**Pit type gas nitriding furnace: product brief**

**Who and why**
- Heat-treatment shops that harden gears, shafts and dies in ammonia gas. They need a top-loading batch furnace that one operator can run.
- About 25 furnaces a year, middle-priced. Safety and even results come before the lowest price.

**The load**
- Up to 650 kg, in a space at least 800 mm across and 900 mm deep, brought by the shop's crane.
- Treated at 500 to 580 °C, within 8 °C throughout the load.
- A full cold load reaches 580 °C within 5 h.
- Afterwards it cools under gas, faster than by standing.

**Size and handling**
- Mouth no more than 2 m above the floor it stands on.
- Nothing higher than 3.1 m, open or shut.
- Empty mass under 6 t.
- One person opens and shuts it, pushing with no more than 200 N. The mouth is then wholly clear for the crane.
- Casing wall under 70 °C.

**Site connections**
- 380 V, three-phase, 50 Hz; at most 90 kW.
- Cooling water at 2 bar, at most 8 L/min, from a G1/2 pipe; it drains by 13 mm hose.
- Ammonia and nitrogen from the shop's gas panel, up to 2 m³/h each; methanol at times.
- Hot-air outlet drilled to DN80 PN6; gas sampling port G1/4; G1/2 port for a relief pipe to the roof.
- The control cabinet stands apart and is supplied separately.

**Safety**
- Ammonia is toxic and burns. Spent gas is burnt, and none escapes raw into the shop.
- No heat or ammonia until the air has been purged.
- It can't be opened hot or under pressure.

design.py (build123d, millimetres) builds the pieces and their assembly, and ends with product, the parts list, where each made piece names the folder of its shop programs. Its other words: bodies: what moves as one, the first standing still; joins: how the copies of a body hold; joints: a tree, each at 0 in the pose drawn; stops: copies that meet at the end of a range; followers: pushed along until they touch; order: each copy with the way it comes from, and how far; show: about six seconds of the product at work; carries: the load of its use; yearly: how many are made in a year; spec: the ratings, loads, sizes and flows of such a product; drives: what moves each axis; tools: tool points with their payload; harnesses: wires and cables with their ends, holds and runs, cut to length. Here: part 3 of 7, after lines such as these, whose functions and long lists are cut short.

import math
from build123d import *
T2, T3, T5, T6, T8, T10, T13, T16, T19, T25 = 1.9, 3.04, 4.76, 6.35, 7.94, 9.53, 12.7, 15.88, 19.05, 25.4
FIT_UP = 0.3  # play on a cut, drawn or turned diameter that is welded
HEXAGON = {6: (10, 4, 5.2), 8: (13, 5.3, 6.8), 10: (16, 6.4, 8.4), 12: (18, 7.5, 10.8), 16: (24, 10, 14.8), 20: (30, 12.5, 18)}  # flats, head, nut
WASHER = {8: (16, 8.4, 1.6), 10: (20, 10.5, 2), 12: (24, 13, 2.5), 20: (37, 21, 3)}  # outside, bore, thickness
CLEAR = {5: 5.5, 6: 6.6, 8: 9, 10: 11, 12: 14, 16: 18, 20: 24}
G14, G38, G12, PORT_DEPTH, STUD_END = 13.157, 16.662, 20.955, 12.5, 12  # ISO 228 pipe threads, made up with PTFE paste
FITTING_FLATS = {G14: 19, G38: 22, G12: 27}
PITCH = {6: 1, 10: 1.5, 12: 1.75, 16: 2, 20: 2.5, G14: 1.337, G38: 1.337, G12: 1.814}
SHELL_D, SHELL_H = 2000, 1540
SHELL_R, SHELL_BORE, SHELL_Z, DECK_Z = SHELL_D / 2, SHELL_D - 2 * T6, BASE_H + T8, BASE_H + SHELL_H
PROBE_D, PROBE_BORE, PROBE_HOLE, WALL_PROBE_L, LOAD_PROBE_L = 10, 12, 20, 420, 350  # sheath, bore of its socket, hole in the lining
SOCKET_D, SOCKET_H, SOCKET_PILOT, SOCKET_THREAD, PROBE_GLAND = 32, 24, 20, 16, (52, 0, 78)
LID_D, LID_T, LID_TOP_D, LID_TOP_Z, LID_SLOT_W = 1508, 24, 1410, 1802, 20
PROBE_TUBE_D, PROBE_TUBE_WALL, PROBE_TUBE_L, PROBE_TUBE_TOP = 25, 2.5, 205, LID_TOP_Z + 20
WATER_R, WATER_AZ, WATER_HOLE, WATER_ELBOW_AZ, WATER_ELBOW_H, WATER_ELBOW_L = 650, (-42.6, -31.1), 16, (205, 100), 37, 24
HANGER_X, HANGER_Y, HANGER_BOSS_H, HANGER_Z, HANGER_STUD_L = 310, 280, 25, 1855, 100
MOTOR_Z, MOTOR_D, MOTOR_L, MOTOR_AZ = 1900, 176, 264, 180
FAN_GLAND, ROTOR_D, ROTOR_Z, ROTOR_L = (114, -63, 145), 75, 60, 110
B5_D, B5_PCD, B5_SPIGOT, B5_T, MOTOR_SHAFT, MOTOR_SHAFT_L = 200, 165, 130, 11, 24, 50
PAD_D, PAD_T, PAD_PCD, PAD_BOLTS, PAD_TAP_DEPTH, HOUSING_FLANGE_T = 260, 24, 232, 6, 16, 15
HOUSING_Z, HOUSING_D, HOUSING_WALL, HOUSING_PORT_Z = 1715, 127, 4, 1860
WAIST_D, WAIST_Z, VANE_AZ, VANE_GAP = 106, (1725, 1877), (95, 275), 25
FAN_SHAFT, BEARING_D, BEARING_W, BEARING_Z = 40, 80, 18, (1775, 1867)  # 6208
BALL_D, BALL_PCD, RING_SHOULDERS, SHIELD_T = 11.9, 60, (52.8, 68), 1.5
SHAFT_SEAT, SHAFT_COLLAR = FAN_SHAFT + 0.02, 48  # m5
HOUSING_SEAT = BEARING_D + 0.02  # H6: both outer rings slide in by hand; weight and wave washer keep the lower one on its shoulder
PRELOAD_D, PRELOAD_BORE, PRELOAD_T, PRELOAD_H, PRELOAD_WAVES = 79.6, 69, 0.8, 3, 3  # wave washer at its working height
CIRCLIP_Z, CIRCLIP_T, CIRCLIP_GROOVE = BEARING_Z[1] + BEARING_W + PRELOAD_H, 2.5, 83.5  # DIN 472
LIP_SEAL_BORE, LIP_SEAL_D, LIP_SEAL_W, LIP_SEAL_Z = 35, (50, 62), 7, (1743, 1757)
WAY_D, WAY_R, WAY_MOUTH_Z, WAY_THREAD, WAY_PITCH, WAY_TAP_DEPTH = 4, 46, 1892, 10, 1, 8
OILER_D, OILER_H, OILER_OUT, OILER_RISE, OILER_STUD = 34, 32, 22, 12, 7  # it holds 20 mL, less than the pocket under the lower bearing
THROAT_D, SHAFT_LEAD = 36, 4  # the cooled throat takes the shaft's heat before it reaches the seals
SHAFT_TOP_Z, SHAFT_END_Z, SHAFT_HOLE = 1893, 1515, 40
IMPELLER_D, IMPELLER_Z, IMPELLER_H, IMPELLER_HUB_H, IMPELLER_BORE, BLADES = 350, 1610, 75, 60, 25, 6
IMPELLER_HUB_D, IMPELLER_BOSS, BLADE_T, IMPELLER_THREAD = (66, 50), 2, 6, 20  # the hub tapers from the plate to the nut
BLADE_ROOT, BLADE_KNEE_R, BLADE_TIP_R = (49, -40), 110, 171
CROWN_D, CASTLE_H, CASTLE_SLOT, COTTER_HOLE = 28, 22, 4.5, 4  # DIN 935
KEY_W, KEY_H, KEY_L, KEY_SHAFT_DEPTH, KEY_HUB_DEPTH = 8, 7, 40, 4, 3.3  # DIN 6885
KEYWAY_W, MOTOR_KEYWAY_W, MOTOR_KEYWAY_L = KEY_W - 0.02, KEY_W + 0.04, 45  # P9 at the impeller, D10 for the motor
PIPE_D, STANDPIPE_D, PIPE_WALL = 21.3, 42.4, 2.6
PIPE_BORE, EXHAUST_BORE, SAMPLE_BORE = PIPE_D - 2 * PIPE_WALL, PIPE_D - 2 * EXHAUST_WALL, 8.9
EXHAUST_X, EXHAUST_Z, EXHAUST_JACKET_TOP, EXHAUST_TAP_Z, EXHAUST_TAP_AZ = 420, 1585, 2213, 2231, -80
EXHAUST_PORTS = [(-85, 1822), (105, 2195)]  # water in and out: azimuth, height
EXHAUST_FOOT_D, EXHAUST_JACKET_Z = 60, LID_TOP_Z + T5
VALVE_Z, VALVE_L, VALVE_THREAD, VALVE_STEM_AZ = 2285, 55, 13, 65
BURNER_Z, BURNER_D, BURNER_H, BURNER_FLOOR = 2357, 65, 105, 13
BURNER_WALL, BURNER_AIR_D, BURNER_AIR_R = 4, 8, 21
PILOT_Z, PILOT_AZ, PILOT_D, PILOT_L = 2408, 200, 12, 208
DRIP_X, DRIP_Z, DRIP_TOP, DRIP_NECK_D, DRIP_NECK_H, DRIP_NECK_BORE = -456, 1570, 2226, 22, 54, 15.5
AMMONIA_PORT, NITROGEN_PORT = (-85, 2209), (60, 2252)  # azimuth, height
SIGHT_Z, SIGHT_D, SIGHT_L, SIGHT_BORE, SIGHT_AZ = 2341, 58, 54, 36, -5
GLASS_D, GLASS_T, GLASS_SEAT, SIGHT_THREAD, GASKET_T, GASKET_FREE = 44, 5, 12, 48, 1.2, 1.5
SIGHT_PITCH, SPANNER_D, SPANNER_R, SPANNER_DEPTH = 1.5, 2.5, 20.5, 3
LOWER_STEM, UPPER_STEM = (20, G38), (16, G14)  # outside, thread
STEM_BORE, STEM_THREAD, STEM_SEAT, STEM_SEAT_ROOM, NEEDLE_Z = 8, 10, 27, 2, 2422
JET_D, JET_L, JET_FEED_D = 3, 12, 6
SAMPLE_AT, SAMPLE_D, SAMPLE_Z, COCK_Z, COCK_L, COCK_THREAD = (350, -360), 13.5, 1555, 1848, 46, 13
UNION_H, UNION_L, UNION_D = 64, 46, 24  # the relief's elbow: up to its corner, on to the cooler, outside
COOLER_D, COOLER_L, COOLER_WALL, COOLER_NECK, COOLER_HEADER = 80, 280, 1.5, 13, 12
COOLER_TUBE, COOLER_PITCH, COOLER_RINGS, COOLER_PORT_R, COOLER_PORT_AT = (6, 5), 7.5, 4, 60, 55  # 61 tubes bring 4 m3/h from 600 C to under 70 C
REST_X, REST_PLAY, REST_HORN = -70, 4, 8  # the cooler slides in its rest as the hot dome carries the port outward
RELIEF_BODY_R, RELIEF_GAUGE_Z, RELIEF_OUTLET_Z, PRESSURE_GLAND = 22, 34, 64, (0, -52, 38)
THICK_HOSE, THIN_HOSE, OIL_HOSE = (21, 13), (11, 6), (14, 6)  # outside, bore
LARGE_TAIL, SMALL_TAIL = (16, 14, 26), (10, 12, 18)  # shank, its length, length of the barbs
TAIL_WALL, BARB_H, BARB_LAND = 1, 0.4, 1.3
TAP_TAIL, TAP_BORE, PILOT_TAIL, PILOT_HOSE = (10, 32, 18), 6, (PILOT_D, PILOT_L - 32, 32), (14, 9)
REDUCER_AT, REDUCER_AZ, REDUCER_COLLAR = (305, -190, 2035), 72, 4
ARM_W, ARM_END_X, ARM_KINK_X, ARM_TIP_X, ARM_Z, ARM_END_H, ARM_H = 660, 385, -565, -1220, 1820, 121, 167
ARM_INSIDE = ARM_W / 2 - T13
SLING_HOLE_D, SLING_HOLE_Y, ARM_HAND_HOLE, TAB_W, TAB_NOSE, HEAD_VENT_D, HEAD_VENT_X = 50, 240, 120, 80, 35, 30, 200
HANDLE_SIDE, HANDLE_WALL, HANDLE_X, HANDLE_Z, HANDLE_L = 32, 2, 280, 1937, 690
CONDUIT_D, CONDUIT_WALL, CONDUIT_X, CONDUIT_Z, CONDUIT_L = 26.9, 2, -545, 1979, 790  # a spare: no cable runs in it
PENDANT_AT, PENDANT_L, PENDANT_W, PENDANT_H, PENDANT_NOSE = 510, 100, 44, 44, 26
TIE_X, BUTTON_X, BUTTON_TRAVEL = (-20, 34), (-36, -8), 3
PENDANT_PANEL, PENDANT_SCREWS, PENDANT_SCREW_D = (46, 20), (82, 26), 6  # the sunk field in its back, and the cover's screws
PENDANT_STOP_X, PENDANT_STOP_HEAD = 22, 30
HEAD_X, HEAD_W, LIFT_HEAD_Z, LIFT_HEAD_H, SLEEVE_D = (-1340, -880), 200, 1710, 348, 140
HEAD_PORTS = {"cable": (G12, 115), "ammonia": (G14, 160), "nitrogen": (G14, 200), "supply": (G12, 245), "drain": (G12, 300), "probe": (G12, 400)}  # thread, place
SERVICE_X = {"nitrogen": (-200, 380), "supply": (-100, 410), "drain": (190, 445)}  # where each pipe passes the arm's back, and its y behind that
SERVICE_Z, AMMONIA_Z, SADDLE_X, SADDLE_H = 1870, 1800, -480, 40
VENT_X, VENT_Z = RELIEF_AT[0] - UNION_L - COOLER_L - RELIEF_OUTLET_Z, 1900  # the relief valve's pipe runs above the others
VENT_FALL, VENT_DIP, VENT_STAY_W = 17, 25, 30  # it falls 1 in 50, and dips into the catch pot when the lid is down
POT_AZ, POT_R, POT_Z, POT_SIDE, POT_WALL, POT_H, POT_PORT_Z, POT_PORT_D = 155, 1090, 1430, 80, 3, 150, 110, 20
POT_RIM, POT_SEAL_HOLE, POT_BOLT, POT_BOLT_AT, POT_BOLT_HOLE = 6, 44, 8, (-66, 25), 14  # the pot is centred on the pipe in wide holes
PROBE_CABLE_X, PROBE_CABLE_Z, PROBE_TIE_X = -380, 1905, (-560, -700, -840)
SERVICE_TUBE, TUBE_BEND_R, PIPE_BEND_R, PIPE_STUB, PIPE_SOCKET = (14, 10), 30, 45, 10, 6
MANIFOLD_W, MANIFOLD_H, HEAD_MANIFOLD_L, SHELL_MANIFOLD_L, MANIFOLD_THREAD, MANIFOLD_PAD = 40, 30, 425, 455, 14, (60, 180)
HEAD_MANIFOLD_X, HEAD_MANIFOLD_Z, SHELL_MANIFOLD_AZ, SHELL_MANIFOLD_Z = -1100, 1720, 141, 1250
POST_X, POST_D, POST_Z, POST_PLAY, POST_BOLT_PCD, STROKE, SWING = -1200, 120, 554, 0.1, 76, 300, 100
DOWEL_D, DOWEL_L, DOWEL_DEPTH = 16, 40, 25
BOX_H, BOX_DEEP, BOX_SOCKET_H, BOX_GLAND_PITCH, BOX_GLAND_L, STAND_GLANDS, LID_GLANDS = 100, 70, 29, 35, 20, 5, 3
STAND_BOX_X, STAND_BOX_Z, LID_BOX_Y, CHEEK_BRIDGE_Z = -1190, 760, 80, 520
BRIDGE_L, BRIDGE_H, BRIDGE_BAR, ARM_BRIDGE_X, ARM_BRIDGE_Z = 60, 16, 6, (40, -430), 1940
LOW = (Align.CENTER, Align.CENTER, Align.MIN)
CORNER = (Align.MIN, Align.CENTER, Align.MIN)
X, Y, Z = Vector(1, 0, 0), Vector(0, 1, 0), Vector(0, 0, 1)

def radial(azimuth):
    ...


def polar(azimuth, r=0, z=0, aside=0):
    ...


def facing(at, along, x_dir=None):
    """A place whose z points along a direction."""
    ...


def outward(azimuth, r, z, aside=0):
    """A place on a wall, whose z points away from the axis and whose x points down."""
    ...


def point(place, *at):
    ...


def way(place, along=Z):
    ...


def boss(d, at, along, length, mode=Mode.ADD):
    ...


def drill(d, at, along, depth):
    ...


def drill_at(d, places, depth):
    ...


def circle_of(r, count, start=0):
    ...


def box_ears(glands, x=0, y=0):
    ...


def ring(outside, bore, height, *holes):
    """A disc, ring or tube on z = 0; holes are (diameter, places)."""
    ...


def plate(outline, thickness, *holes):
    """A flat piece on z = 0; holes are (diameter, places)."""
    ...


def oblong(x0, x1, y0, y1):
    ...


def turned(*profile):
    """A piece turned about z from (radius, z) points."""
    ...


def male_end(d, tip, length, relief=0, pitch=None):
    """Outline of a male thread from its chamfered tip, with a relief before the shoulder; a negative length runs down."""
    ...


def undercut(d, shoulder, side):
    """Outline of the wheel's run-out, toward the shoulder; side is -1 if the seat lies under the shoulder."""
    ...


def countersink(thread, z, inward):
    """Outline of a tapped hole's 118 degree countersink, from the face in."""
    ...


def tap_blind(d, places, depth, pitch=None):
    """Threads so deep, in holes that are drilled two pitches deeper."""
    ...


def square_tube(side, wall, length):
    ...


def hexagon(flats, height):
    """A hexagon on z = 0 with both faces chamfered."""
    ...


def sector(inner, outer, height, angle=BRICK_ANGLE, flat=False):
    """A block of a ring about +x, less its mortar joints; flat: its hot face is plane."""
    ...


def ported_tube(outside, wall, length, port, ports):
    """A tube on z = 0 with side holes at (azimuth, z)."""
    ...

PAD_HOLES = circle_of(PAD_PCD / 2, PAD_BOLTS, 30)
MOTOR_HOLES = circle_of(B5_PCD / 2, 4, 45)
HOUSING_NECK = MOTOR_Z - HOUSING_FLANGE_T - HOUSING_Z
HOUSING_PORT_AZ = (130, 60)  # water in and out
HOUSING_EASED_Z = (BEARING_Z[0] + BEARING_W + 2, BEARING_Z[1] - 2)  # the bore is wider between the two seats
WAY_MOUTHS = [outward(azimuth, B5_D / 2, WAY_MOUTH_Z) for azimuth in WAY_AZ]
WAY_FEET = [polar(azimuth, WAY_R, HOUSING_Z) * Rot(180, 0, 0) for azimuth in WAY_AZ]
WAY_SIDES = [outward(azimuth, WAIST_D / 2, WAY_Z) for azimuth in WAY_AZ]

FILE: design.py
WAY_DRILLINGS = [(WAY_MOUTHS, B5_D / 2 - WAY_R + WAY_D / 2), (WAY_FEET, WAY_MOUTH_Z - HOUSING_Z), (WAY_SIDES, (WAIST_D - LIP_SEAL_BORE) / 2)]  # where the drill goes in, and how deep
SHAFT_SEAT_Z = BEARING_Z[0] - 1
IMPELLER_NUT_Z = IMPELLER_Z - IMPELLER_HUB_H - WASHER[IMPELLER_THREAD][2]
COTTER_Z = IMPELLER_NUT_Z - (HEXAGON[IMPELLER_THREAD][2] + CASTLE_H) / 2 + 1


def make_bearing_housing():
    """IEC 90 B5 input above, seats for two 6208 and two lip seals, the waist that the water flows round, and the drilled ways for the seals' oil."""
    collar, waist, bore, neck = HOUSING_D / 2 - HOUSING_WALL - 0.1, WAIST_D / 2, HOUSING_SEAT / 2, HOUSING_Z + HOUSING_NECK
    groove, (low, high) = CIRCLIP_Z + CIRCLIP_T + 0.15, HOUSING_EASED_Z
    outside = [(collar - 1, HOUSING_Z), (collar, HOUSING_Z + 1), (collar, WAIST_Z[0]), *[(waist, z) for z in WAIST_Z], (collar, WAIST_Z[1]), (collar, neck),
               (B5_D / 2, neck), (B5_D / 2, MOTOR_Z - 1), (B5_D / 2 - 1, MOTOR_Z)]
    recess = [(B5_SPIGOT / 2 + 0.5, MOTOR_Z), (B5_SPIGOT / 2, MOTOR_Z - 0.5), (B5_SPIGOT / 2, MOTOR_Z - 4), (bore + 1, MOTOR_Z - 4), (bore, MOTOR_Z - 6)]
    seats = [(bore, groove), (CIRCLIP_GROOVE / 2, groove), (CIRCLIP_GROOVE / 2, CIRCLIP_Z), (bore, CIRCLIP_Z),
             (bore, high), (bore + 0.5, high - 2), (bore + 0.5, low + 2), (bore, low), (bore, BEARING_Z[0]), (bore - 4, BEARING_Z[0])]
    lower, upper = ([(d / 2 + 1, z + LIP_SEAL_W + 2), (d / 2, z + LIP_SEAL_W), (d / 2, z)] for d, z in zip(LIP_SEAL_D, LIP_SEAL_Z))
    seals = [(bore - 4, upper[0][1]), *upper, (lower[0][0], LIP_SEAL_Z[1]), *lower, (THROAT_D / 2, LIP_SEAL_Z[0]), (THROAT_D / 2, HOUSING_Z)]
    inward = Rot(180, 0, 0)
    with BuildPart() as part:
        with Locations((0, 0, -HOUSING_Z)):
            add(turned(*outside, *recess, *seats, *seals))
            drill_at(10, [(*at, neck) for at in MOTOR_HOLES], HOUSING_FLANGE_T)
            for places, depth in WAY_DRILLINGS:
                drill_at(WAY_D, [at * inward for at in places], depth)
            tap_blind(WAY_THREAD, [at * inward for at in WAY_MOUTHS], WAY_TAP_DEPTH, WAY_PITCH)
    return part.part


def make_water_vane():
    """Two part the waist, so that the water goes down to the throat on one side and rises on the other"""
    return plate(oblong(0, (HOUSING_D - WAIST_D) / 2 - HOUSING_WALL - FIT_UP, VANE_GAP, WAIST_Z[1] - WAIST_Z[0] - FIT_UP), T3)


def make_housing_jacket():
    return ported_tube(HOUSING_D, HOUSING_WALL, HOUSING_NECK, SMALL_TAIL[0], [(azimuth, HOUSING_PORT_Z - HOUSING_Z) for azimuth in HOUSING_PORT_AZ])


def make_housing_flange():
    return ring(PAD_D, HOUSING_D + 0.2, HOUSING_FLANGE_T, (CLEAR[10], PAD_HOLES))


def make_fan_shaft():
    """z = 0 is the impeller's shoulder: keyed shaft 25, land for the lip seals, two seats for 6208, and a keyed hub 24 for the motor."""
    end, start, lower, upper, top = (z - IMPELLER_Z for z in (SHAFT_END_Z, SHAFT_SEAT_Z, BEARING_Z[0] + BEARING_W, BEARING_Z[1], SHAFT_TOP_Z))
    hub, land, seat, collar, bore = (d / 2 for d in (IMPELLER_BORE - 0.02, LIP_SEAL_BORE, SHAFT_SEAT, SHAFT_COLLAR, MOTOR_SHAFT))
    nut, floor = 2 - IMPELLER_HUB_H, top - MOTOR_SHAFT_L
    with BuildPart() as part:
        add(turned((0, end), *male_end(IMPELLER_THREAD, end, nut - end, 4), (hub - 1, nut), (hub, nut + 1), (hub, 0), (land - 0.8, 0), (land, 3),
                   (land, start - SHAFT_LEAD), (seat, start), *undercut(SHAFT_SEAT, lower, -1), (collar, lower), (collar, upper), *undercut(SHAFT_SEAT, upper, 1)[::-1],
                   (seat, top - 2), (seat - 0.7, top), (bore + 1, top), (bore, top - 1), (bore, floor), (0, floor)))
        with Locations((0, 0, top - MOTOR_KEYWAY_L)):
            Box(bore + KEY_HUB_DEPTH, MOTOR_KEYWAY_W, MOTOR_KEYWAY_L, align=CORNER, mode=Mode.SUBTRACT)
        with Locations(outward(0, IMPELLER_BORE / 2 - KEY_SHAFT_DEPTH, -IMPELLER_HUB_H / 2)):
            add(make_impeller_key(KEYWAY_W), mode=Mode.SUBTRACT)
        drill(COTTER_HOLE, (hub, 0, COTTER_Z - IMPELLER_Z), -X, IMPELLER_BORE)
    return part.part


def make_impeller_key(width=KEY_W):
    with BuildPart() as part:
        with BuildSketch():
            SlotOverall(KEY_L, width)
        extrude(amount=KEY_H)
    return part.part


def impeller_casting(stock=0):
    """Radial blades under a back plate; the top of the hub is z = 0."""
    rim, hub, nose = (d / 2 for d in (IMPELLER_D, *IMPELLER_HUB_D))
    back, under, end = -IMPELLER_BOSS, -IMPELLER_BOSS - BLADE_T - 1, -IMPELLER_HUB_H - stock
    with BuildPart() as part:
        with BuildSketch(Plane.XZ) as disc:
            Polygon((0, stock), (hub - 1.5 * stock, stock), (hub + 1.5 * IMPELLER_BOSS, back), (rim, back), (rim, under), (hub, under),
                    (nose, 5 - IMPELLER_HUB_H), (nose, end), (0, end), align=None)
            fillet(disc.vertices().sort_by_distance((hub, under, 0))[0], 10)
        revolve(axis=Axis.Z)
        blade = plate([(BLADE_ROOT[0], under), BLADE_ROOT, (BLADE_KNEE_R, -IMPELLER_H), (BLADE_TIP_R, -IMPELLER_H), (BLADE_TIP_R, under)], BLADE_T)
        with PolarLocations(0, BLADES, 30), Locations(Pos(0, BLADE_T / 2, 0) * Rot(90, 0, 0)):
            add(blade)
        roots = part.edges().filter_by(GeomType.LINE).filter_by(Plane.XY).filter_by_position(Axis.Z, under - 0.1, under + 0.1)
        fillet(roots, 2.5)
    return part.part


def make_impeller():
    """Keyed hub 25."""
    with BuildPart() as part:
        add(impeller_casting())
        drill(IMPELLER_BORE, (0, 0, 0), -Z, IMPELLER_HUB_H)
        chamfer(part.edges().group_by(Axis.Z)[-1].sort_by(SortBy.RADIUS)[0], 0.5)
        with Locations((0, 0, -IMPELLER_HUB_H)):
            Box(IMPELLER_BORE / 2 + KEY_HUB_DEPTH, KEYWAY_W, IMPELLER_HUB_H, align=CORNER, mode=Mode.SUBTRACT)
    return part.part


def make_bearing_inner_ring():
    with BuildPart() as part:
        add(ring(RING_SHOULDERS[0], FAN_SHAFT, BEARING_W))
        with Locations((0, 0, BEARING_W / 2)):
            Torus(BALL_PCD / 2, BALL_D / 2 + 0.05, mode=Mode.SUBTRACT)
    return part.part


def make_bearing_outer_ring():
    inner, outer = RING_SHOULDERS
    with BuildPart() as part:
        add(ring(BEARING_D, outer, BEARING_W))
        with Locations((0, 0, 0.3), (0, 0, BEARING_W - 0.3 - SHIELD_T)):
            add(ring(outer, inner + 0.1, SHIELD_T))
        with Locations((0, 0, BEARING_W / 2)):
            Torus(BALL_PCD / 2, BALL_D / 2)
    return part.part


def make_preload_washer():
    """It lies on z = 0 with a trough toward +x, under the circlip's gap."""
    swell = (PRELOAD_H - PRELOAD_T) / 2
    rims = [Edge.make_spline([radial(a) * d / 2 + Z * swell * (1 - math.cos(math.radians(PRELOAD_WAVES * a))) for a in range(0, 360, 10)], periodic=True)
            for d in (PRELOAD_BORE, PRELOAD_D)]
    with BuildPart() as part:
        extrude(Face.make_surface_from_curves(*rims), PRELOAD_T, dir=Z)
    return part.part


def make_circlip():
    with BuildPart() as part:
        with BuildSketch():
            Circle(CIRCLIP_GROOVE / 2)
            with Locations((1, 0)):
                Circle(CIRCLIP_GROOVE / 2 - 6, mode=Mode.SUBTRACT)
            Rectangle(CIRCLIP_GROOVE, 16, align=(Align.MIN, Align.CENTER), mode=Mode.SUBTRACT)
        extrude(amount=CIRCLIP_T)
    return part.part


def make_lip_seal(d):
    """DIN 3760 A, with its garter spring. The open side is +z; both seals turn it to the oil between them, and nothing is meant to pass either."""
    r, room, w = LIP_SEAL_BORE / 2, (d - LIP_SEAL_BORE) / 2, LIP_SEAL_W
    case = [(0.93, 0), (1, 0.1), (1, 0.9), (0.93, 1), (0.76, 1), (0.72, 0.95), (0.72, 0.28)]
    lip = [(0.3, 0.28), (0.25, 0.42), (0.3, 0.56), (0.3, 0.76), (0.36, 0.8), (0.36, 0.88), (0.3, 0.95), (0.23, 0.95), (0, 0.72), (0.2, 0.28), (0.22, 0)]
    with BuildPart() as part:
        add(turned(*[(r + a * room, b * w) for a, b in case], *[(r + a * w, b * w) for a, b in lip]))
        with Locations((0, 0, 0.66 * w)):
            Torus(r + 0.34 * w, 0.07 * w)
    return part.part


OILER_PORT = facing((-OILER_RISE, 0, OILER_OUT), -X)


def make_oiler_elbow():
    """M10 x 1 male below z = 0, female toward -x"""
    with BuildPart() as part:
        add(plate(oblong(-OILER_RISE, 7, -7, 7), OILER_OUT + 7))
        boss(WAY_THREAD, (0, 0, 0), -Z, OILER_STUD)
        drill(WAY_D, (0, 0, -OILER_STUD), Z, OILER_STUD + OILER_OUT)
        drill(WAY_D + 1, point(OILER_PORT), X, OILER_RISE + WAY_D)
        drill(WAY_THREAD, point(OILER_PORT), X, WAY_TAP_DEPTH)
    return part.part


def make_seal_oiler():
    """A glass cup with a vented cap: a falling level shows a worn seal, and bubbles show gas"""
    neck, wall = 6, 2
    with BuildPart() as part:
        add(hexagon(14, neck))
        boss(WAY_THREAD, (0, 0, 0), -Z, OILER_STUD)
        boss(OILER_D, (0, 0, neck), Z, OILER_H)
        boss(OILER_D / 2, (0, 0, neck + OILER_H), Z, neck)
        drill(OILER_D - 2 * wall, (0, 0, neck + wall), Z, OILER_H - 2 * wall)
        drill(WAY_D, (0, 0, -OILER_STUD), Z, OILER_H)
        drill(wall, (0, 0, OILER_H), Z, 2 * neck)
    return part.part


def make_fan_motor():
    """Closed furnace fan motor with tie ribs and a finned end shield; the flange's face is z = 0."""
    r, shoulder = MOTOR_D / 2, MOTOR_L - 20
    with BuildPart() as part:
        add(turned((0, -3.5), (B5_SPIGOT / 2 - 0.01, -3.5), (B5_SPIGOT / 2 - 0.01, 0), (B5_D / 2, 0), (B5_D / 2, B5_T), (66, B5_T), (66, 48), (r, 58),
                   (r, shoulder - 10), (r + 3, shoulder - 10), (r + 3, shoulder), (62, shoulder), (44, MOTOR_L - 4), (0, MOTOR_L - 4)))
        with Locations((0, 0, 100)), PolarLocations(r, 4, 45):
            Cylinder(9, shoulder - 100, align=LOW)
        with Locations((0, 0, 62)), PolarLocations(r, 24, 7.5):
            Box(8, 3, 110, align=LOW)
        fin = plate([(30, shoulder), (80, shoulder), (76, MOTOR_L - 8), (55, MOTOR_L), (30, MOTOR_L)], 4)
        with PolarLocations(0, 24), Locations(Pos(0, 2, 0) * Rot(90, 0, 0)):
            add(fin)
        with Locations((r - 12, 0, 100)):
            Box(62, 90, 90, align=CORNER)  # terminal box
        boss(22, FAN_GLAND, Y, 18)
        with Locations(polar(90, 0, 178)):
            add(sector(r - 1, r + 1, 42, 56))  # rating plate
        drill_at(12, MOTOR_HOLES, B5_T)
        drill(MOTOR_SHAFT + 0.2, (0, 0, -4), Z, ROTOR_Z + 4)
        drill(ROTOR_D + 0.2, (0, 0, ROTOR_Z - 0.05), Z, ROTOR_L + 0.1)
    return part.part


def make_fan_motor_shaft():
    with BuildPart() as part:
        boss(MOTOR_SHAFT - 0.02, (0, 0, -MOTOR_SHAFT_L), Z, MOTOR_SHAFT_L + ROTOR_Z)
        boss(ROTOR_D, (0, 0, ROTOR_Z), Z, ROTOR_L)
        chamfer(part.edges().sort_by(Axis.Z)[0], 1)
        with Locations((0, 0, 3 - MOTOR_SHAFT_L)):
            Box(MOTOR_SHAFT / 2 + KEY_H - KEY_SHAFT_DEPTH, KEY_W, KEY_L, align=CORNER)
    return part.part


# ---------------------------------------------------------------- gas and water fittings

def barbs(bore, start, length):
    """Outline of a hose tail, from its root to its tip."""
    r, land = bore / 2, math.copysign(BARB_LAND, length)
    crests = [start + k * length / 4 for k in (1, 2, 3)]
    teeth = [at for z in crests for at in ((r, z - land), (r, z), (r + BARB_H, z))]
    return [(r, start), *teeth[1:], (r - 0.2, start + length)]


def hose_tail(size, hose):
    shank, length, tail = size
    passage = hose[1] / 2 - TAIL_WALL
    return turned((passage, 0), (shank / 2, 0), (shank / 2, length), *barbs(hose[1], length, tail), (passage, length + tail))


def make_large_tail():
    return hose_tail(LARGE_TAIL, THICK_HOSE)


def make_small_tail():
    return hose_tail(SMALL_TAIL, THIN_HOSE)


def make_hose_reducer():
    """The large tail points to -z."""
    passage, r = THIN_HOSE[1] / 2 - TAIL_WALL, LARGE_TAIL[0] / 2
    return turned((passage, -LARGE_TAIL[2]), *barbs(THICK_HOSE[1], 0, -LARGE_TAIL[2])[::-1], (r, 0), (r, REDUCER_COLLAR),
                  *barbs(THIN_HOSE[1], REDUCER_COLLAR, SMALL_TAIL[2]), (passage, REDUCER_COLLAR + SMALL_TAIL[2]))


def make_pressure_tap():
    with BuildPart() as part:
        add(hose_tail(TAP_TAIL, THIN_HOSE))
        drill(TAP_BORE, (0, 0, 0), Z, sum(TAP_TAIL[1:]) / 2)
    return part.part


def make_pilot_tube():
    return hose_tail(PILOT_TAIL, PILOT_HOSE)


def make_water_elbow():
    """G1/2 male below z = 0, tail toward +x."""
    bend, tail = 18, LARGE_TAIL[2]
    with BuildPart() as part:
        with BuildLine(Plane.XZ) as path:
            FilletPolyline((0, 0), (0, WATER_ELBOW_H), (WATER_ELBOW_L, WATER_ELBOW_H), radius=bend)
        with BuildSketch():
            Circle(12)
            Circle(5, mode=Mode.SUBTRACT)
        sweep(path=path.wire())
        add(turned((5, -13), (G12 / 2, -13), (G12 / 2, 0), (13.5, 0), (13.5, 7), (5, 7)))
        with Locations(outward(0, WATER_ELBOW_L, WATER_ELBOW_H)):
            add(turned((5, -5), (14, -5), (14, 0), *barbs(THICK_HOSE[1], 0, tail), (5, tail)))
    return part.part


def make_hose_clip(d):
    with BuildPart() as part:
        add(ring(d + 1.6, d, 9))
        with Locations((d / 2 + 0.4, 0, 0)):
            Box(6, 0.6 * d, 9, align=CORNER)
    return part.part


def in_arcs(curve, step=90):
    """A curve as pairs of tangent arcs."""
    count, arcs = math.ceil(curve.length / step), []
    for k in range(count):
        (a, out), (b, into) = ((curve @ (at / count), curve % (at / count)) for at in (k, k + 1))
        along, chord = (b - a).dot(out + into), (b - a).length
        reach = chord**2 / (along + math.sqrt(along**2 + 2 * (1 - out.dot(into)) * chord**2))
        first = Edge.make_tangent_arc(a, out, (a + b + (out - into) * reach) / 2)
        arcs += [first, Edge.make_tangent_arc(first @ 1, first % 1, b)]
    return arcs


def make_hose(size, start, end, through, straight):
    """A hose pushed onto two tails, built about the root of the first."""
    home = start.inverse()
    end = home * end
    a, b = Vector(0, 0, straight), point(end, 0, 0, straight)
    lay = Edge.make_spline([a, *[point(home, *at) for at in through], b], tangents=[Z, -way(end)], scale=False)
    path = Wire([Edge.make_line((0, 0, 0), a), *in_arcs(lay), Edge.make_line(b, point(end))])
    cover, liner = (Wire.make_circle(d / 2) for d in size)
    cut = Face(cover, [liner])
    with BuildPart() as part:
        add(Solid(Shell([cut, end * cut, *Shell.sweep(cover, path).faces(), *Shell.sweep(liner, path).faces()])))
    return part.part


def threaded_pipe(outside, bore, length, thread, below, above):
    """A pipe on z = 0 with a male thread so long at each end, and its run-out."""
    r, run_out = outside / 2, round(2 * PITCH[thread])
    foot = [*male_end(thread, 0, below + run_out), (r, below + run_out + 1)] if below else [(r, 0)]
    return turned((bore / 2, 0), *foot, (r, length - above - run_out - 1), *male_end(thread, length, -above - run_out)[::-1], (bore / 2, length))


EXHAUST_L = VALVE_Z - VALVE_L / 2 + VALVE_THREAD - EXHAUST_Z
BURNER_NIPPLE_Z = VALVE_Z + VALVE_L / 2 - VALVE_THREAD
BURNER_NIPPLE_L = BURNER_Z + BURNER_FLOOR - BURNER_NIPPLE_Z
SAMPLE_L = COCK_Z - COCK_L / 2 + COCK_THREAD - SAMPLE_Z
LOWER_STEM_Z, UPPER_STEM_Z = DRIP_TOP + DRIP_NECK_H - STEM_THREAD, SIGHT_Z + STEM_SEAT - STEM_THREAD
LOWER_STEM_L, UPPER_STEM_L = SIGHT_Z - STEM_SEAT + STEM_THREAD - LOWER_STEM_Z, NEEDLE_Z + STEM_THREAD - UPPER_STEM_Z
SIGHT_RING_AT = GLASS_SEAT + GLASS_T + 2 * GASKET_T
SIGHT_RING_L = SIGHT_L / 2 - SIGHT_RING_AT
SIGHT_PORTS = {1: LOWER_STEM, -1: UPPER_STEM}
BURNER_AIR_HOLES, SPANNER_HOLES = circle_of(BURNER_AIR_R, 6), circle_of(SPANNER_R, 2)


def make_exhaust_pipe():
    with BuildPart() as part:
        add(threaded_pipe(PIPE_D, EXHAUST_BORE, EXHAUST_L, G12, 0, VALVE_THREAD))
        drill_at(SMALL_TAIL[0], [outward(EXHAUST_TAP_AZ, 0, EXHAUST_TAP_Z - EXHAUST_Z)], PIPE_D)
    return part.part


def make_exhaust_jacket():
    return ported_tube(STANDPIPE_D, PIPE_WALL, EXHAUST_JACKET_TOP - T3 - EXHAUST_JACKET_Z, LARGE_TAIL[0], [(azimuth, z - EXHAUST_JACKET_Z) for azimuth, z in EXHAUST_PORTS])


def make_jacket_cap():
    return ring(STANDPIPE_D, PIPE_D + FIT_UP, T3)


def make_jacket_foot():
    """Closes the exhaust's jacket below, and steadies it as it slides on the lid top."""
    return ring(EXHAUST_FOOT_D, PIPE_D + FIT_UP, T5)


def make_burner_nipple():
    return threaded_pipe(PIPE_D, EXHAUST_BORE, BURNER_NIPPLE_L, G12, VALVE_THREAD, BURNER_FLOOR)


def make_burner_cup():
    r, bore = BURNER_D / 2, BURNER_D / 2 - BURNER_WALL
    with BuildPart() as part:
        add(turned(*countersink(G12, 0, 1)[::-1], (r - 3, 0), (r, 3), (r, BURNER_H - 2), (r - 2, BURNER_H),
                   (bore, BURNER_H), (bore, BURNER_FLOOR), (G12 / 2, BURNER_FLOOR)))
        drill_at(BURNER_AIR_D, BURNER_AIR_HOLES, BURNER_FLOOR)  # combustion air
        drill_at(PILOT_D, [outward(0, 0, PILOT_Z - BURNER_Z)], BURNER_D)
    return part.part


def make_valve_body(thread, length, depth, flats):
    """Ball valve along z, with its stem toward +x."""
    with BuildPart() as part:
        Cylinder(0.6 * flats, length - 2 * depth)
        with Locations((0, 0, -length / 2)):
            add(hexagon(flats, length))
        boss(0.75 * thread, (0, 0, 0), X, 1.3 * thread)
        Cylinder(0.33 * thread, length, mode=Mode.SUBTRACT)
        drill_at(thread, [(0, 0, -length / 2), (0, 0, length / 2 - depth)], depth)
        Sphere(0.52 * thread + 0.05, mode=Mode.SUBTRACT)
        drill(0.4 * thread + 0.1, (0, 0, 0), X, 2 * thread)
    return part.part


def make_valve_lever(thread, reach):
    """Ball, stem and lever, shut: the lever points to -y."""
    neck = 1.3 * thread + 0.2
    with BuildPart() as part:
        Sphere(0.52 * thread)
        boss(0.4 * thread, (0, 0, 0), X, neck + 7)
        drill(0.66 * thread, (0, -thread, 0), Y, 2 * thread)
        with BuildSketch():
            Polygon((neck, 8), (neck, -14), (neck + 8, -26), (neck + 8, -reach), (neck + 13, -reach), (neck + 13, -26), (neck + 2.5, -13), (neck + 2.5, 8), align=None)
        extrude(amount=0.33 * thread, both=True)
    return part.part


def make_sample_pipe():
    return threaded_pipe(SAMPLE_D, SAMPLE_BORE, SAMPLE_L, G14, 0, COCK_THREAD)


def make_standpipe():
    return ported_tube(STANDPIPE_D, PIPE_WALL, DRIP_TOP - DRIP_Z, SMALL_TAIL[0], [(AMMONIA_PORT[0], AMMONIA_PORT[1] - DRIP_Z)])


def make_standpipe_cap():
    """G3/8 port above, for the sight feed."""
    r, neck, bore, floor = STANDPIPE_D / 2, DRIP_NECK_D / 2, DRIP_NECK_BORE / 2, DRIP_NECK_H - PORT_DEPTH
    with BuildPart() as part:
        add(turned((bore, 0), (r, 0), (r, 4), (neck, 12), (neck, DRIP_NECK_H - 0.5), (neck - 0.5, DRIP_NECK_H),
                   *countersink(G38, DRIP_NECK_H, -1), (G38 / 2, floor), (bore, floor)))
        drill_at(SMALL_TAIL[0], [outward(0, 0, NITROGEN_PORT[1] - DRIP_TOP)], r)
    return part.part


def stem_outline(d, thread, length):
    """A male pipe thread at both ends, up to shoulders."""
    return [*male_end(thread, 0, STEM_THREAD, 2.5), (d / 2, STEM_THREAD), (d / 2, length - STEM_THREAD), *male_end(thread, length, -STEM_THREAD, 2.5)[::-1]]


def make_lower_stem():
    return turned((STEM_BORE / 2, 0), *stem_outline(*LOWER_STEM, LOWER_STEM_L), (STEM_BORE / 2, LOWER_STEM_L))


def make_drip_nozzle():
    """The upper stem; the drops form on its tip, behind the glass."""
    jet, feed = JET_D / 2, JET_FEED_D / 2
    return turned((jet, -JET_L), (jet + 1, -JET_L), (jet + 2.5, 0), *stem_outline(*UPPER_STEM, UPPER_STEM_L), (feed, UPPER_STEM_L), (feed, STEM_THREAD), (jet, STEM_THREAD - 0.55))


def make_sight_body():
    """The line of sight is z; the stems are screwed into a G3/8 port on +x and a G1/4 port on -x."""
    r, thread, glass, face, relief = SIGHT_D / 2, SIGHT_THREAD / 2, (GLASS_D + 0.3) / 2, SIGHT_L / 2, SIGHT_RING_AT - 2 * SIGHT_PITCH
    half = [(r, face - 1.5), (r - 1.5, face), (thread + 0.2, face), (thread, face - 0.2), (thread, SIGHT_RING_AT), (thread + 0.2, SIGHT_RING_AT), (thread + 0.2, relief),
            (glass, relief), (glass, GLASS_SEAT), (SIGHT_BORE / 2, GLASS_SEAT)]
    with BuildPart() as part:
        add(turned(*half, *[(at, -z) for at, z in half[::-1]]))
        for side, (d, thread) in SIGHT_PORTS.items():
            drill(thread, (0, 0, 0), X * side, SIGHT_D)
            drill(d + STEM_SEAT_ROOM, X * side * STEM_SEAT, X * side, SIGHT_D)
    return part.part


def make_sight_ring():
    with BuildPart() as part:
        add(turned((SIGHT_BORE / 2, 0), *male_end(SIGHT_THREAD, 0, SIGHT_RING_L, pitch=SIGHT_PITCH), (SIGHT_BORE / 2, SIGHT_RING_L)))
        drill_at(SPANNER_D, [(*at, SIGHT_RING_L - SPANNER_DEPTH) for at in SPANNER_HOLES], SPANNER_DEPTH)  # for a pin spanner
    return part.part


NEEDLE_AXIS_Z = 20


def make_needle_valve():
    """Angle valve: G1/4 port below, tail for the methanol hose toward -x, spindle toward +x."""
    with BuildPart() as part:
        Cylinder(12, 33, align=LOW)
        fillet(part.edges().sort_by(Axis.Z)[-1], 5)
        with Locations(outward(180, 0, NEEDLE_AXIS_Z)):
            add(turned((0, 0), (THIN_HOSE[1] / 2, 0), *barbs(THIN_HOSE[1], 12, 16), (0, 28)))
        drill(G14, (0, 0, 0), Z, PORT_DEPTH)
        drill(3, (0, 0, 0), Z, NEEDLE_AXIS_Z)
        drill(3, (0, 0, NEEDLE_AXIS_Z), -X, 28)
        drill(6, (-4, 0, NEEDLE_AXIS_Z), X, 20)
    return part.part


def make_needle_spindle():
    return turned((0, -6), (1.5, -4), (1.5, 2), (3, 3), (3, 14), (8, 14), (8, 20), (0, 20))


UNION_END = outward(0, UNION_L, UNION_H)
COOLER_PORTS = [facing((COOLER_PORT_R, 0, COOLER_L - COOLER_PORT_AT), -Z, -X), facing((-COOLER_PORT_R, 0, COOLER_PORT_AT), -Y, X)]  # water in below, and out on top

def make_relief_elbow():
    """G1/2 male below z = 0, and toward +x behind a union nut"""
    with BuildPart() as part:
        add(hexagon(FITTING_FLATS[G12], 12))
        boss(G12, (0, 0, 0), -Z, STUD_END)
        Cylinder(UNION_D / 2 + 1, UNION_H + UNION_D / 2 + 4, align=LOW)
        fillet(part.edges().sort_by(Axis.Z)[-1], 3)
        boss(UNION_D, (0, 0, UNION_H), X, UNION_L)
        boss(G12, point(UNION_END), X, STUD_END)
        add([UNION_END * Pos(0, 0, -8) * hexagon(FITTING_FLATS[G12], 8), UNION_END * Pos(0, 0, -28) * hexagon(36, 16)])
        drill(PROBE_BORE + 2, (0, 0, -STUD_END), Z, STUD_END + UNION_H + PROBE_BORE / 2 + 1)
        drill(PROBE_BORE, (0, 0, UNION_H), X, UNION_L + STUD_END)
    return part.part


def make_gas_cooler():
    """The gas runs along z in the tubes, between two G1/2 ports, and the water round them"""
    inside, sheet, rows = COOLER_D - 2 * COOLER_WALL, COOLER_NECK + COOLER_HEADER, range(-COOLER_RINGS, COOLER_RINGS + 1)
    tubes = [(X * i + radial(60) * j) * COOLER_PITCH + Z * sheet for i in rows for j in rows if abs(i + j) <= COOLER_RINGS]
    with BuildPart() as part:
        add(hexagon(FITTING_FLATS[G12], COOLER_L))
        boss(COOLER_D, (0, 0, COOLER_NECK), Z, COOLER_L - 2 * COOLER_NECK)
        for port in COOLER_PORTS:
            root = Z * point(port).Z
            boss(LARGE_TAIL[0] + 4, root, point(port) - root, COOLER_PORT_R + 10)
            add(port * make_large_tail())
            drill(LARGE_TAIL[0], root, point(port) - root, COOLER_PORT_R + 8)
            drill_at(THICK_HOSE[1] - 2 * TAIL_WALL, [port], LARGE_TAIL[1])
        drill(inside, (0, 0, sheet + T3), Z, COOLER_L - 2 * (sheet + T3))
        with Locations(*tubes):
            for d, mode in zip(COOLER_TUBE, (Mode.ADD, Mode.SUBTRACT)):
                Cylinder(d / 2, COOLER_L - 2 * sheet, align=LOW, mode=mode)
        for end, inward in ((Vector(), Z), (Z * COOLER_L, -Z)):
            drill(inside, end + inward * sheet, -inward, COOLER_HEADER - T3)
            drill(G12, end, inward, COOLER_NECK + T3)
    return part.part


def make_cooler_rest():
    """Stands on the lid top at y = 0"""
    gap, axis = COOLER_D / 2 + REST_PLAY, PROBE_TUBE_TOP + SOCKET_H + UNION_H - LID_TOP_Z
    half = [(gap + REST_HORN, 0), (gap + REST_HORN, axis + REST_HORN), (gap, axis + REST_HORN), (gap, axis - COOLER_D / 2)]
    return plate(half + [(-x, y) for x, y in half[::-1]], T6)


RELIEF_OUTLET, RELIEF_GAUGE = outward(0, RELIEF_BODY_R - 4, RELIEF_OUTLET_Z), outward(-90, RELIEF_BODY_R + 4, RELIEF_GAUGE_Z)


def make_relief_valve():
    """G1/2 male below z = 0; the G1/4 gauge port toward -y lies before its seat, and it blows off by the tail toward +x"""
    r, gauge = RELIEF_BODY_R, point(RELIEF_GAUGE)
    with BuildPart() as part:
        add(turned((0, -STUD_END), (G12 / 2, -STUD_END), (G12 / 2, 14), (r, 18), (r, 84), (45, 90), (45, 102), (15, 110), (15, 128), (0, 128)))
        add(hexagon(FITTING_FLATS[G12], 12))
        with Locations(RELIEF_OUTLET):
            add(make_large_tail())
        boss(22, gauge, Y, r)
        drill(PROBE_BORE, (0, 0, -STUD_END), Z, STUD_END + RELIEF_GAUGE_Z + PROBE_BORE)
        drill(G14, gauge, Y, PORT_DEPTH)
        drill(6, gauge, Y, -gauge.Y)
    return part.part


def make_pressure_switch():
    """G1/4 male below z = 0"""
    with BuildPart() as part:
        add(turned((0, -STUD_END), (G14 / 2, -STUD_END), (G14 / 2, 10), (32, 14), (32, 22), (28, 22), (28, 52), (25, 55), (0, 55)))
        add(hexagon(FITTING_FLATS[G14], 9))
        boss(16, PRESSURE_GLAND, Y, 30)
        drill(4, (0, 0, -STUD_END), Z, 2 * STUD_END)
    return part.part


# ---------------------------------------------------------------- arm and head

WING_ANGLE = math.degrees(math.atan2(ARM_INSIDE - HEAD_W / 2, ARM_KINK_X - ARM_TIP_X))
WING_L = math.hypot(ARM_INSIDE - HEAD_W / 2, ARM_KINK_X - ARM_TIP_X)
HEAD_INSIDE = HEAD_W / 2 - T13
HEAD_PLAN = oblong(HEAD_X[0] - POST_X, HEAD_X[1] - POST_X, -HEAD_INSIDE, HEAD_INSIDE)
POST_HOLES = circle_of(POST_BOLT_PCD / 2, 4, 45)
DOWEL_HOLES = circle_of(POST_BOLT_PCD / 2, 2)
ARM_OUTLINE = [(ARM_KINK_X, 0), (ARM_END_X, 0), (ARM_END_X, ARM_END_H), (ARM_KINK_X, ARM_H)]


def between_wings(x):
    return HEAD_W / 2 + (x - ARM_TIP_X) * math.tan(math.radians(WING_ANGLE))


PROBE_GLAND_HOLE = (PROBE_CABLE_X, PROBE_CABLE_Z - ARM_Z)
LID_BOX_HOLES = [at[::-1] for at in box_ears(LID_GLANDS, ARM_H / 2, LID_BOX_Y)]


def make_arm_front():
    return plate(ARM_OUTLINE, T13)


def make_arm_back():
    """The pipes for water, nitrogen and vent pass through it, and the load probe's cable in a gland"""
    pipes = [(pipe_size(name)[0] + FIT_UP, [(pipe_corners(name)[0].X, pipe_corners(name)[0].Z - ARM_Z)]) for name in LINES[1:]]
    return plate(ARM_OUTLINE, T13, *pipes, (G12, [PROBE_GLAND_HOLE]))


def make_arm_wing():
    return plate(oblong(0, WING_L, -ARM_H / 2, ARM_H / 2), T13)


def make_arm_end():
    return plate(oblong(-ARM_INSIDE, ARM_INSIDE, 0, ARM_END_H), T13)


def make_arm_crossplate():
    """With two sling holes, and tapped for the lid's terminal box"""
    return plate(oblong(-ARM_INSIDE, ARM_INSIDE, 0, ARM_H), T13, (SLING_HOLE_D, [(side * SLING_HOLE_Y, ARM_H / 2) for side in (-1, 1)]), (6, LID_BOX_HOLES))


def make_arm_bulkhead():
    half = between_wings(HEAD_X[1])
    return plate(oblong(-half, half, 0, ARM_H), T13)


def make_arm_deck():
    """Two of them close the taper to a box"""
    length, half = ARM_KINK_X - HEAD_X[1] - T13, between_wings(HEAD_X[1] + T13)
    return plate([(0, -ARM_INSIDE), (0, ARM_INSIDE), (-length, half), (-length, -half)], T6, (ARM_HAND_HOLE, [(-length / 2, 0)]))


def make_hanger_tab():
    return plate(oblong(-TAB_W / 2, TAB_W / 2, -TAB_NOSE, ARM_INSIDE - HANGER_Y), T16, (CLEAR[20], [(0, 0)]))


def make_handle():
    return square_tube(HANDLE_SIDE, HANDLE_WALL, HANDLE_L)


def make_conduit():
    return ring(CONDUIT_D, CONDUIT_D - 2 * CONDUIT_WALL, CONDUIT_L)


def make_head_cheek():
    """The ammonia pipe passes through both"""
    return plate(oblong(0, HEAD_X[1] - HEAD_X[0], 0, LIFT_HEAD_H), T13, (SERVICE_TUBE[0] + FIT_UP, [(HEAD_MANIFOLD_X - HEAD_X[0], AMMONIA_Z - LIFT_HEAD_Z)]))


def make_head_top():
    return plate(HEAD_PLAN, T19, (CLEAR[16], POST_HOLES), (DOWEL_D, DOWEL_HOLES))


def make_head_bottom():
    return plate(HEAD_PLAN, T19, (SLEEVE_D + FIT_UP, [(0, 0)]), (HEAD_VENT_D, [(HEAD_VENT_X, 0)]))


def make_head_end():
    return plate(oblong(-HEAD_INSIDE, HEAD_INSIDE, 0, LIFT_HEAD_H - 2 * T19), T13)


def make_head_sleeve():
    r, bore, length = SLEEVE_D / 2, POST_D / 2, LIFT_HEAD_H - T19
    return turned((bore + 2, 0), (r, 0), (r, length), (bore, length), (bore, 5))


def make_pendant():
    """Hoist pendant lying on z = 0, with its cable toward -x, and its two buttons and emergency stop toward +y."""
    with BuildPart() as part:
        Box(PENDANT_L, PENDANT_W, PENDANT_H, align=LOW)
        fillet(part.edges(), 5)
        with BuildSketch(Plane.XZ.offset(-PENDANT_W / 4)), Locations((0, PENDANT_H / 2)):  # the cover's seam
            Rectangle(PENDANT_L + 2, PENDANT_H + 2)
            RectangleRounded(PENDANT_L - 2, PENDANT_H - 2, 4, mode=Mode.SUBTRACT)
        extrude(amount=1, mode=Mode.SUBTRACT)
        with BuildSketch(Plane.YZ.offset(-PENDANT_L / 2)), Locations((0, PENDANT_H / 2)):
            RectangleRounded(PENDANT_W - 10, PENDANT_H - 10, 5)
        with BuildSketch(Plane.YZ.offset(-PENDANT_L / 2 - PENDANT_NOSE)), Locations((0, PENDANT_H / 2)):
            RectangleRounded(16, 16, 5)
        loft()
        with Locations((PENDANT_L / 2, 0, 10)):
            Box(8, 6, 24, align=CORNER)  # hanging eye
        drill(5, (PENDANT_L / 2 + 4, -3, PENDANT_H / 2), Y, 6)
        with BuildSketch(Plane.XZ.offset(PENDANT_W / 2)), Locations((0, PENDANT_H / 2)):
            with Locations((sum(TIE_X) / 2, 0)):
                RectangleRounded(*PENDANT_PANEL, 2)
            with GridLocations(*PENDANT_SCREWS, 2, 2):
                Circle(PENDANT_SCREW_D / 2)
                Circle(PENDANT_SCREW_D / 2 - 0.7, mode=Mode.SUBTRACT)
                Rectangle(PENDANT_SCREW_D - 1, 0.8)
        extrude(amount=-1.2, mode=Mode.SUBTRACT)
        for x in (*BUTTON_X, PENDANT_STOP_X):
            drill(16.2, (x, PENDANT_W / 2, PENDANT_H / 2), -Y, 10 + BUTTON_TRAVEL)
    return part.part


def make_pendant_button():
    return ring(16, 0, 15)


def make_pendant_stop():
    with BuildPart() as part:
        add(make_pendant_button())
        boss(PENDANT_STOP_HEAD, (0, 0, 15), Z, 9)
        fillet(part.edges().sort_by(Axis.Z)[-1], 5)
    return part.part


def make_cable_tie():
    """Drawn tight round pendant and handle; z = 0 is the face between them."""
    with BuildPart() as part:
        with BuildSketch(Plane.YZ):
            for t, mode in ((1.3, Mode.ADD), (0, Mode.SUBTRACT)):
                half = [(HANDLE_SIDE / 2 + t, -HANDLE_SIDE - t), (PENDANT_W / 2 + t, 0), (PENDANT_W / 2 + t, PENDANT_H - 2.5 + t / 2), (PENDANT_W / 2 - 2.5 + t / 2, PENDANT_H + t)]
                Polygon(*half, *[(-y, z) for y, z in half[::-1]], align=None, mode=mode)
        extrude(amount=2.4, both=True)
    return part.part


def box_glands(count):
    return [((k - (count - 1) / 2) * BOX_GLAND_PITCH, BOX_H / 2 + BOX_GLAND_L, BOX_DEEP / 2) for k in range(count)]


TOP_GLAND = (BOX_GLAND_PITCH, -BOX_H / 2 - BOX_GLAND_L, BOX_DEEP / 2)


def make_terminal_box(glands, top_gland=False):
    """Its back lies on z = 0; a row of glands toward +y, and a heavy-duty socket on its face"""
    length, ear = glands * BOX_GLAND_PITCH + 15, box_ears(glands)[1][0] + 10
    with BuildPart() as part:
        with BuildSketch():
            RectangleRounded(length, BOX_H, 6)
        extrude(amount=BOX_DEEP)
        add(plate(oblong(-ear, ear, -15, 15), 3, (CLEAR[6], box_ears(glands))))
        for mouth in box_glands(glands):
            boss(22, mouth, -Y, BOX_GLAND_L)
        if top_gland:
            boss(22, TOP_GLAND, Y, BOX_GLAND_L)
        with Locations((0, 0, BOX_DEEP)):
            Box(length - 50, 43, BOX_SOCKET_H, align=LOW)
        with Locations((0, 0, BOX_DEEP + 15)):
            Box(length - 66, 34, 14, align=LOW, mode=Mode.SUBTRACT)
            Box(length - 72, 28, 14, align=LOW)  # the contacts' insert
    return part.part


def make_tie_bridge():
    """Stands on y = 0; a cable is tied along its back"""
    with BuildPart() as part:
        with BuildSketch() as outline:
            Rectangle(BRIDGE_L, BRIDGE_H, align=(Align.CENTER, Align.MIN))
            fillet(outline.vertices().group_by(Axis.Y)[-1], BRIDGE_BAR)
            RectangleRounded(BRIDGE_L / 2, 2 * (BRIDGE_H - BRIDGE_BAR), BRIDGE_BAR / 2, mode=Mode.SUBTRACT)
        extrude(amount=T5)
    return part.part


# ---------------------------------------------------------------- services

LOOPS = ("ammonia", "nitrogen", "supply", "drain")
LINES = (*LOOPS, "vent")
POT_TOP_Z, POT_AT = POT_Z + POT_H, radial(POT_AZ) * POT_R
POT_HOLES, POT_EDGE = [(POT_BOLT_AT[0], side * POT_BOLT_AT[1]) for side in (-1, 1)], POT_SIDE / 2 + POT_RIM


def pipe_size(name):
    """Outside, bore, and radius of its bends."""
    return (PIPE_D, PIPE_BORE, PIPE_BEND_R) if name in ("drain", "vent") else (*SERVICE_TUBE, TUBE_BEND_R)


def pipe_corners(name):
    """From the hose tail to the socket in the head's manifold, or into the catch pot."""
    if name == "vent":
        return [Vector(VENT_X, ARM_INSIDE - PIPE_STUB, VENT_Z), Vector(VENT_X, POT_AT.Y, VENT_Z), POT_AT + Z * (VENT_Z - VENT_FALL), POT_AT + Z * (POT_TOP_Z - VENT_DIP)]
    port = Vector(HEAD_MANIFOLD_X, HEAD_W / 2 + HEAD_PORTS[name][1], 0)
    socket = port + Z * (HEAD_MANIFOLD_Z + MANIFOLD_H - PIPE_SOCKET)
    if name == "ammonia":
        return [Vector(HEAD_MANIFOLD_X, -HEAD_W / 2 - PIPE_STUB, AMMONIA_Z), port + Z * AMMONIA_Z, socket]
    x, y = SERVICE_X[name]
    return [Vector(x, ARM_INSIDE - PIPE_STUB, SERVICE_Z), Vector(x, y, SERVICE_Z), Vector(ARM_KINK_X, y, SERVICE_Z), port + Z * SERVICE_Z, socket]


def service_pipe(name):
    (outside, bore, bend), corners = pipe_size(name), pipe_corners(name)
    with BuildPart() as part:
        with BuildLine() as path:
            FilletPolyline(*[at - corners[0] for at in corners], radius=bend)
        with BuildSketch(Plane.XZ):
            Circle(outside / 2)
            Circle(bore / 2, mode=Mode.SUBTRACT)
        sweep(path=path.wire())
    return part.part


def make_ammonia_pipe():
    return service_pipe("ammonia")


def make_nitrogen_pipe():
    return service_pipe("nitrogen")


def make_supply_pipe():
    return service_pipe("supply")


def make_drain_pipe():
    return service_pipe("drain")


def make_vent_pipe():
    return service_pipe("vent")


def make_vent_stay():
    """Steadies the vent pipe's end, at x = 0, on the head's manifold."""
    return plate(oblong(HEAD_MANIFOLD_X + MANIFOLD_W / 2 - POT_AT.X, 0, -VENT_STAY_W / 2, VENT_STAY_W / 2), T5, (PIPE_D + FIT_UP, [(0, 0)]))


def make_pot_wall():
    """The pipe to the roof starts from its side port; what runs back from there or from the vent pipe falls to the drain trap."""
    with BuildPart() as part:
        add(square_tube(POT_SIDE, POT_WALL, POT_H))
        drill(POT_PORT_D, (0, 0, POT_PORT_Z), -Y, POT_SIDE)
    return part.part


def make_pot_floor():
    half = (POT_SIDE - POT_WALL) / 2
    return plate(oblong(-half, half, -half, half), T5, (POT_PORT_D, [(0, 0)]))


def make_pot_top():
    """Its tab toward -x hangs under the bracket."""
    return plate(oblong(POT_BOLT_AT[0] - POT_BOLT_HOLE, POT_EDGE, -POT_EDGE, POT_EDGE), T8, (POT_SEAL_HOLE, [(0, 0)]), (POT_BOLT, POT_HOLES))


def make_pot_bracket():
    with BuildPart() as part:
        add(plate(oblong(SHELL_R - POT_R - T6, -POT_EDGE, -POT_EDGE, POT_EDGE), T10, (POT_BOLT_HOLE, POT_HOLES)))
        drill(SHELL_D, (-POT_R, 0, 0), Z, T10)
    return part.part


def make_pot_seal():
    """Buttoned into the pot's top on z = 0; its conical lip leads the vent pipe in, and grips it."""
    lip, hole = (PIPE_D - FIT_UP) / 2, POT_SEAL_HOLE / 2
    return turned((lip, -6), (lip + 2, -6), (lip + 2, -3), (hole - 3, T8 - 2), (hole - 3, -3), (hole, -3), (hole + 2, 0), (hole, 0), (hole, T8),
                  (hole + 5, T8), (hole + 5, T8 + 3), (hole - 2, T8 + 3), (lip, -3))


def make_drain_trap():
    """G1/2 male below z = 0; its float opens the tail at +z to liquid alone."""
    with BuildPart() as part:
        add(hexagon(FITTING_FLATS[G12], 10))
        add(turned((0, -STUD_END), (G12 / 2, -STUD_END), (G12 / 2, 10), (35, 20), (35, 90), (20, 105), *barbs(THIN_HOSE[1], 105, SMALL_TAIL[2]), (0, 105 + SMALL_TAIL[2])))
        add(turned((0, -STUD_END), (7, -STUD_END), (7, 12), (33, 22), (33, 89), (19, 102), (0, 102)), mode=Mode.SUBTRACT)
        drill(THIN_HOSE[1] - 2 * TAIL_WALL, (0, 0, 105), Z, SMALL_TAIL[2])
    return part.part
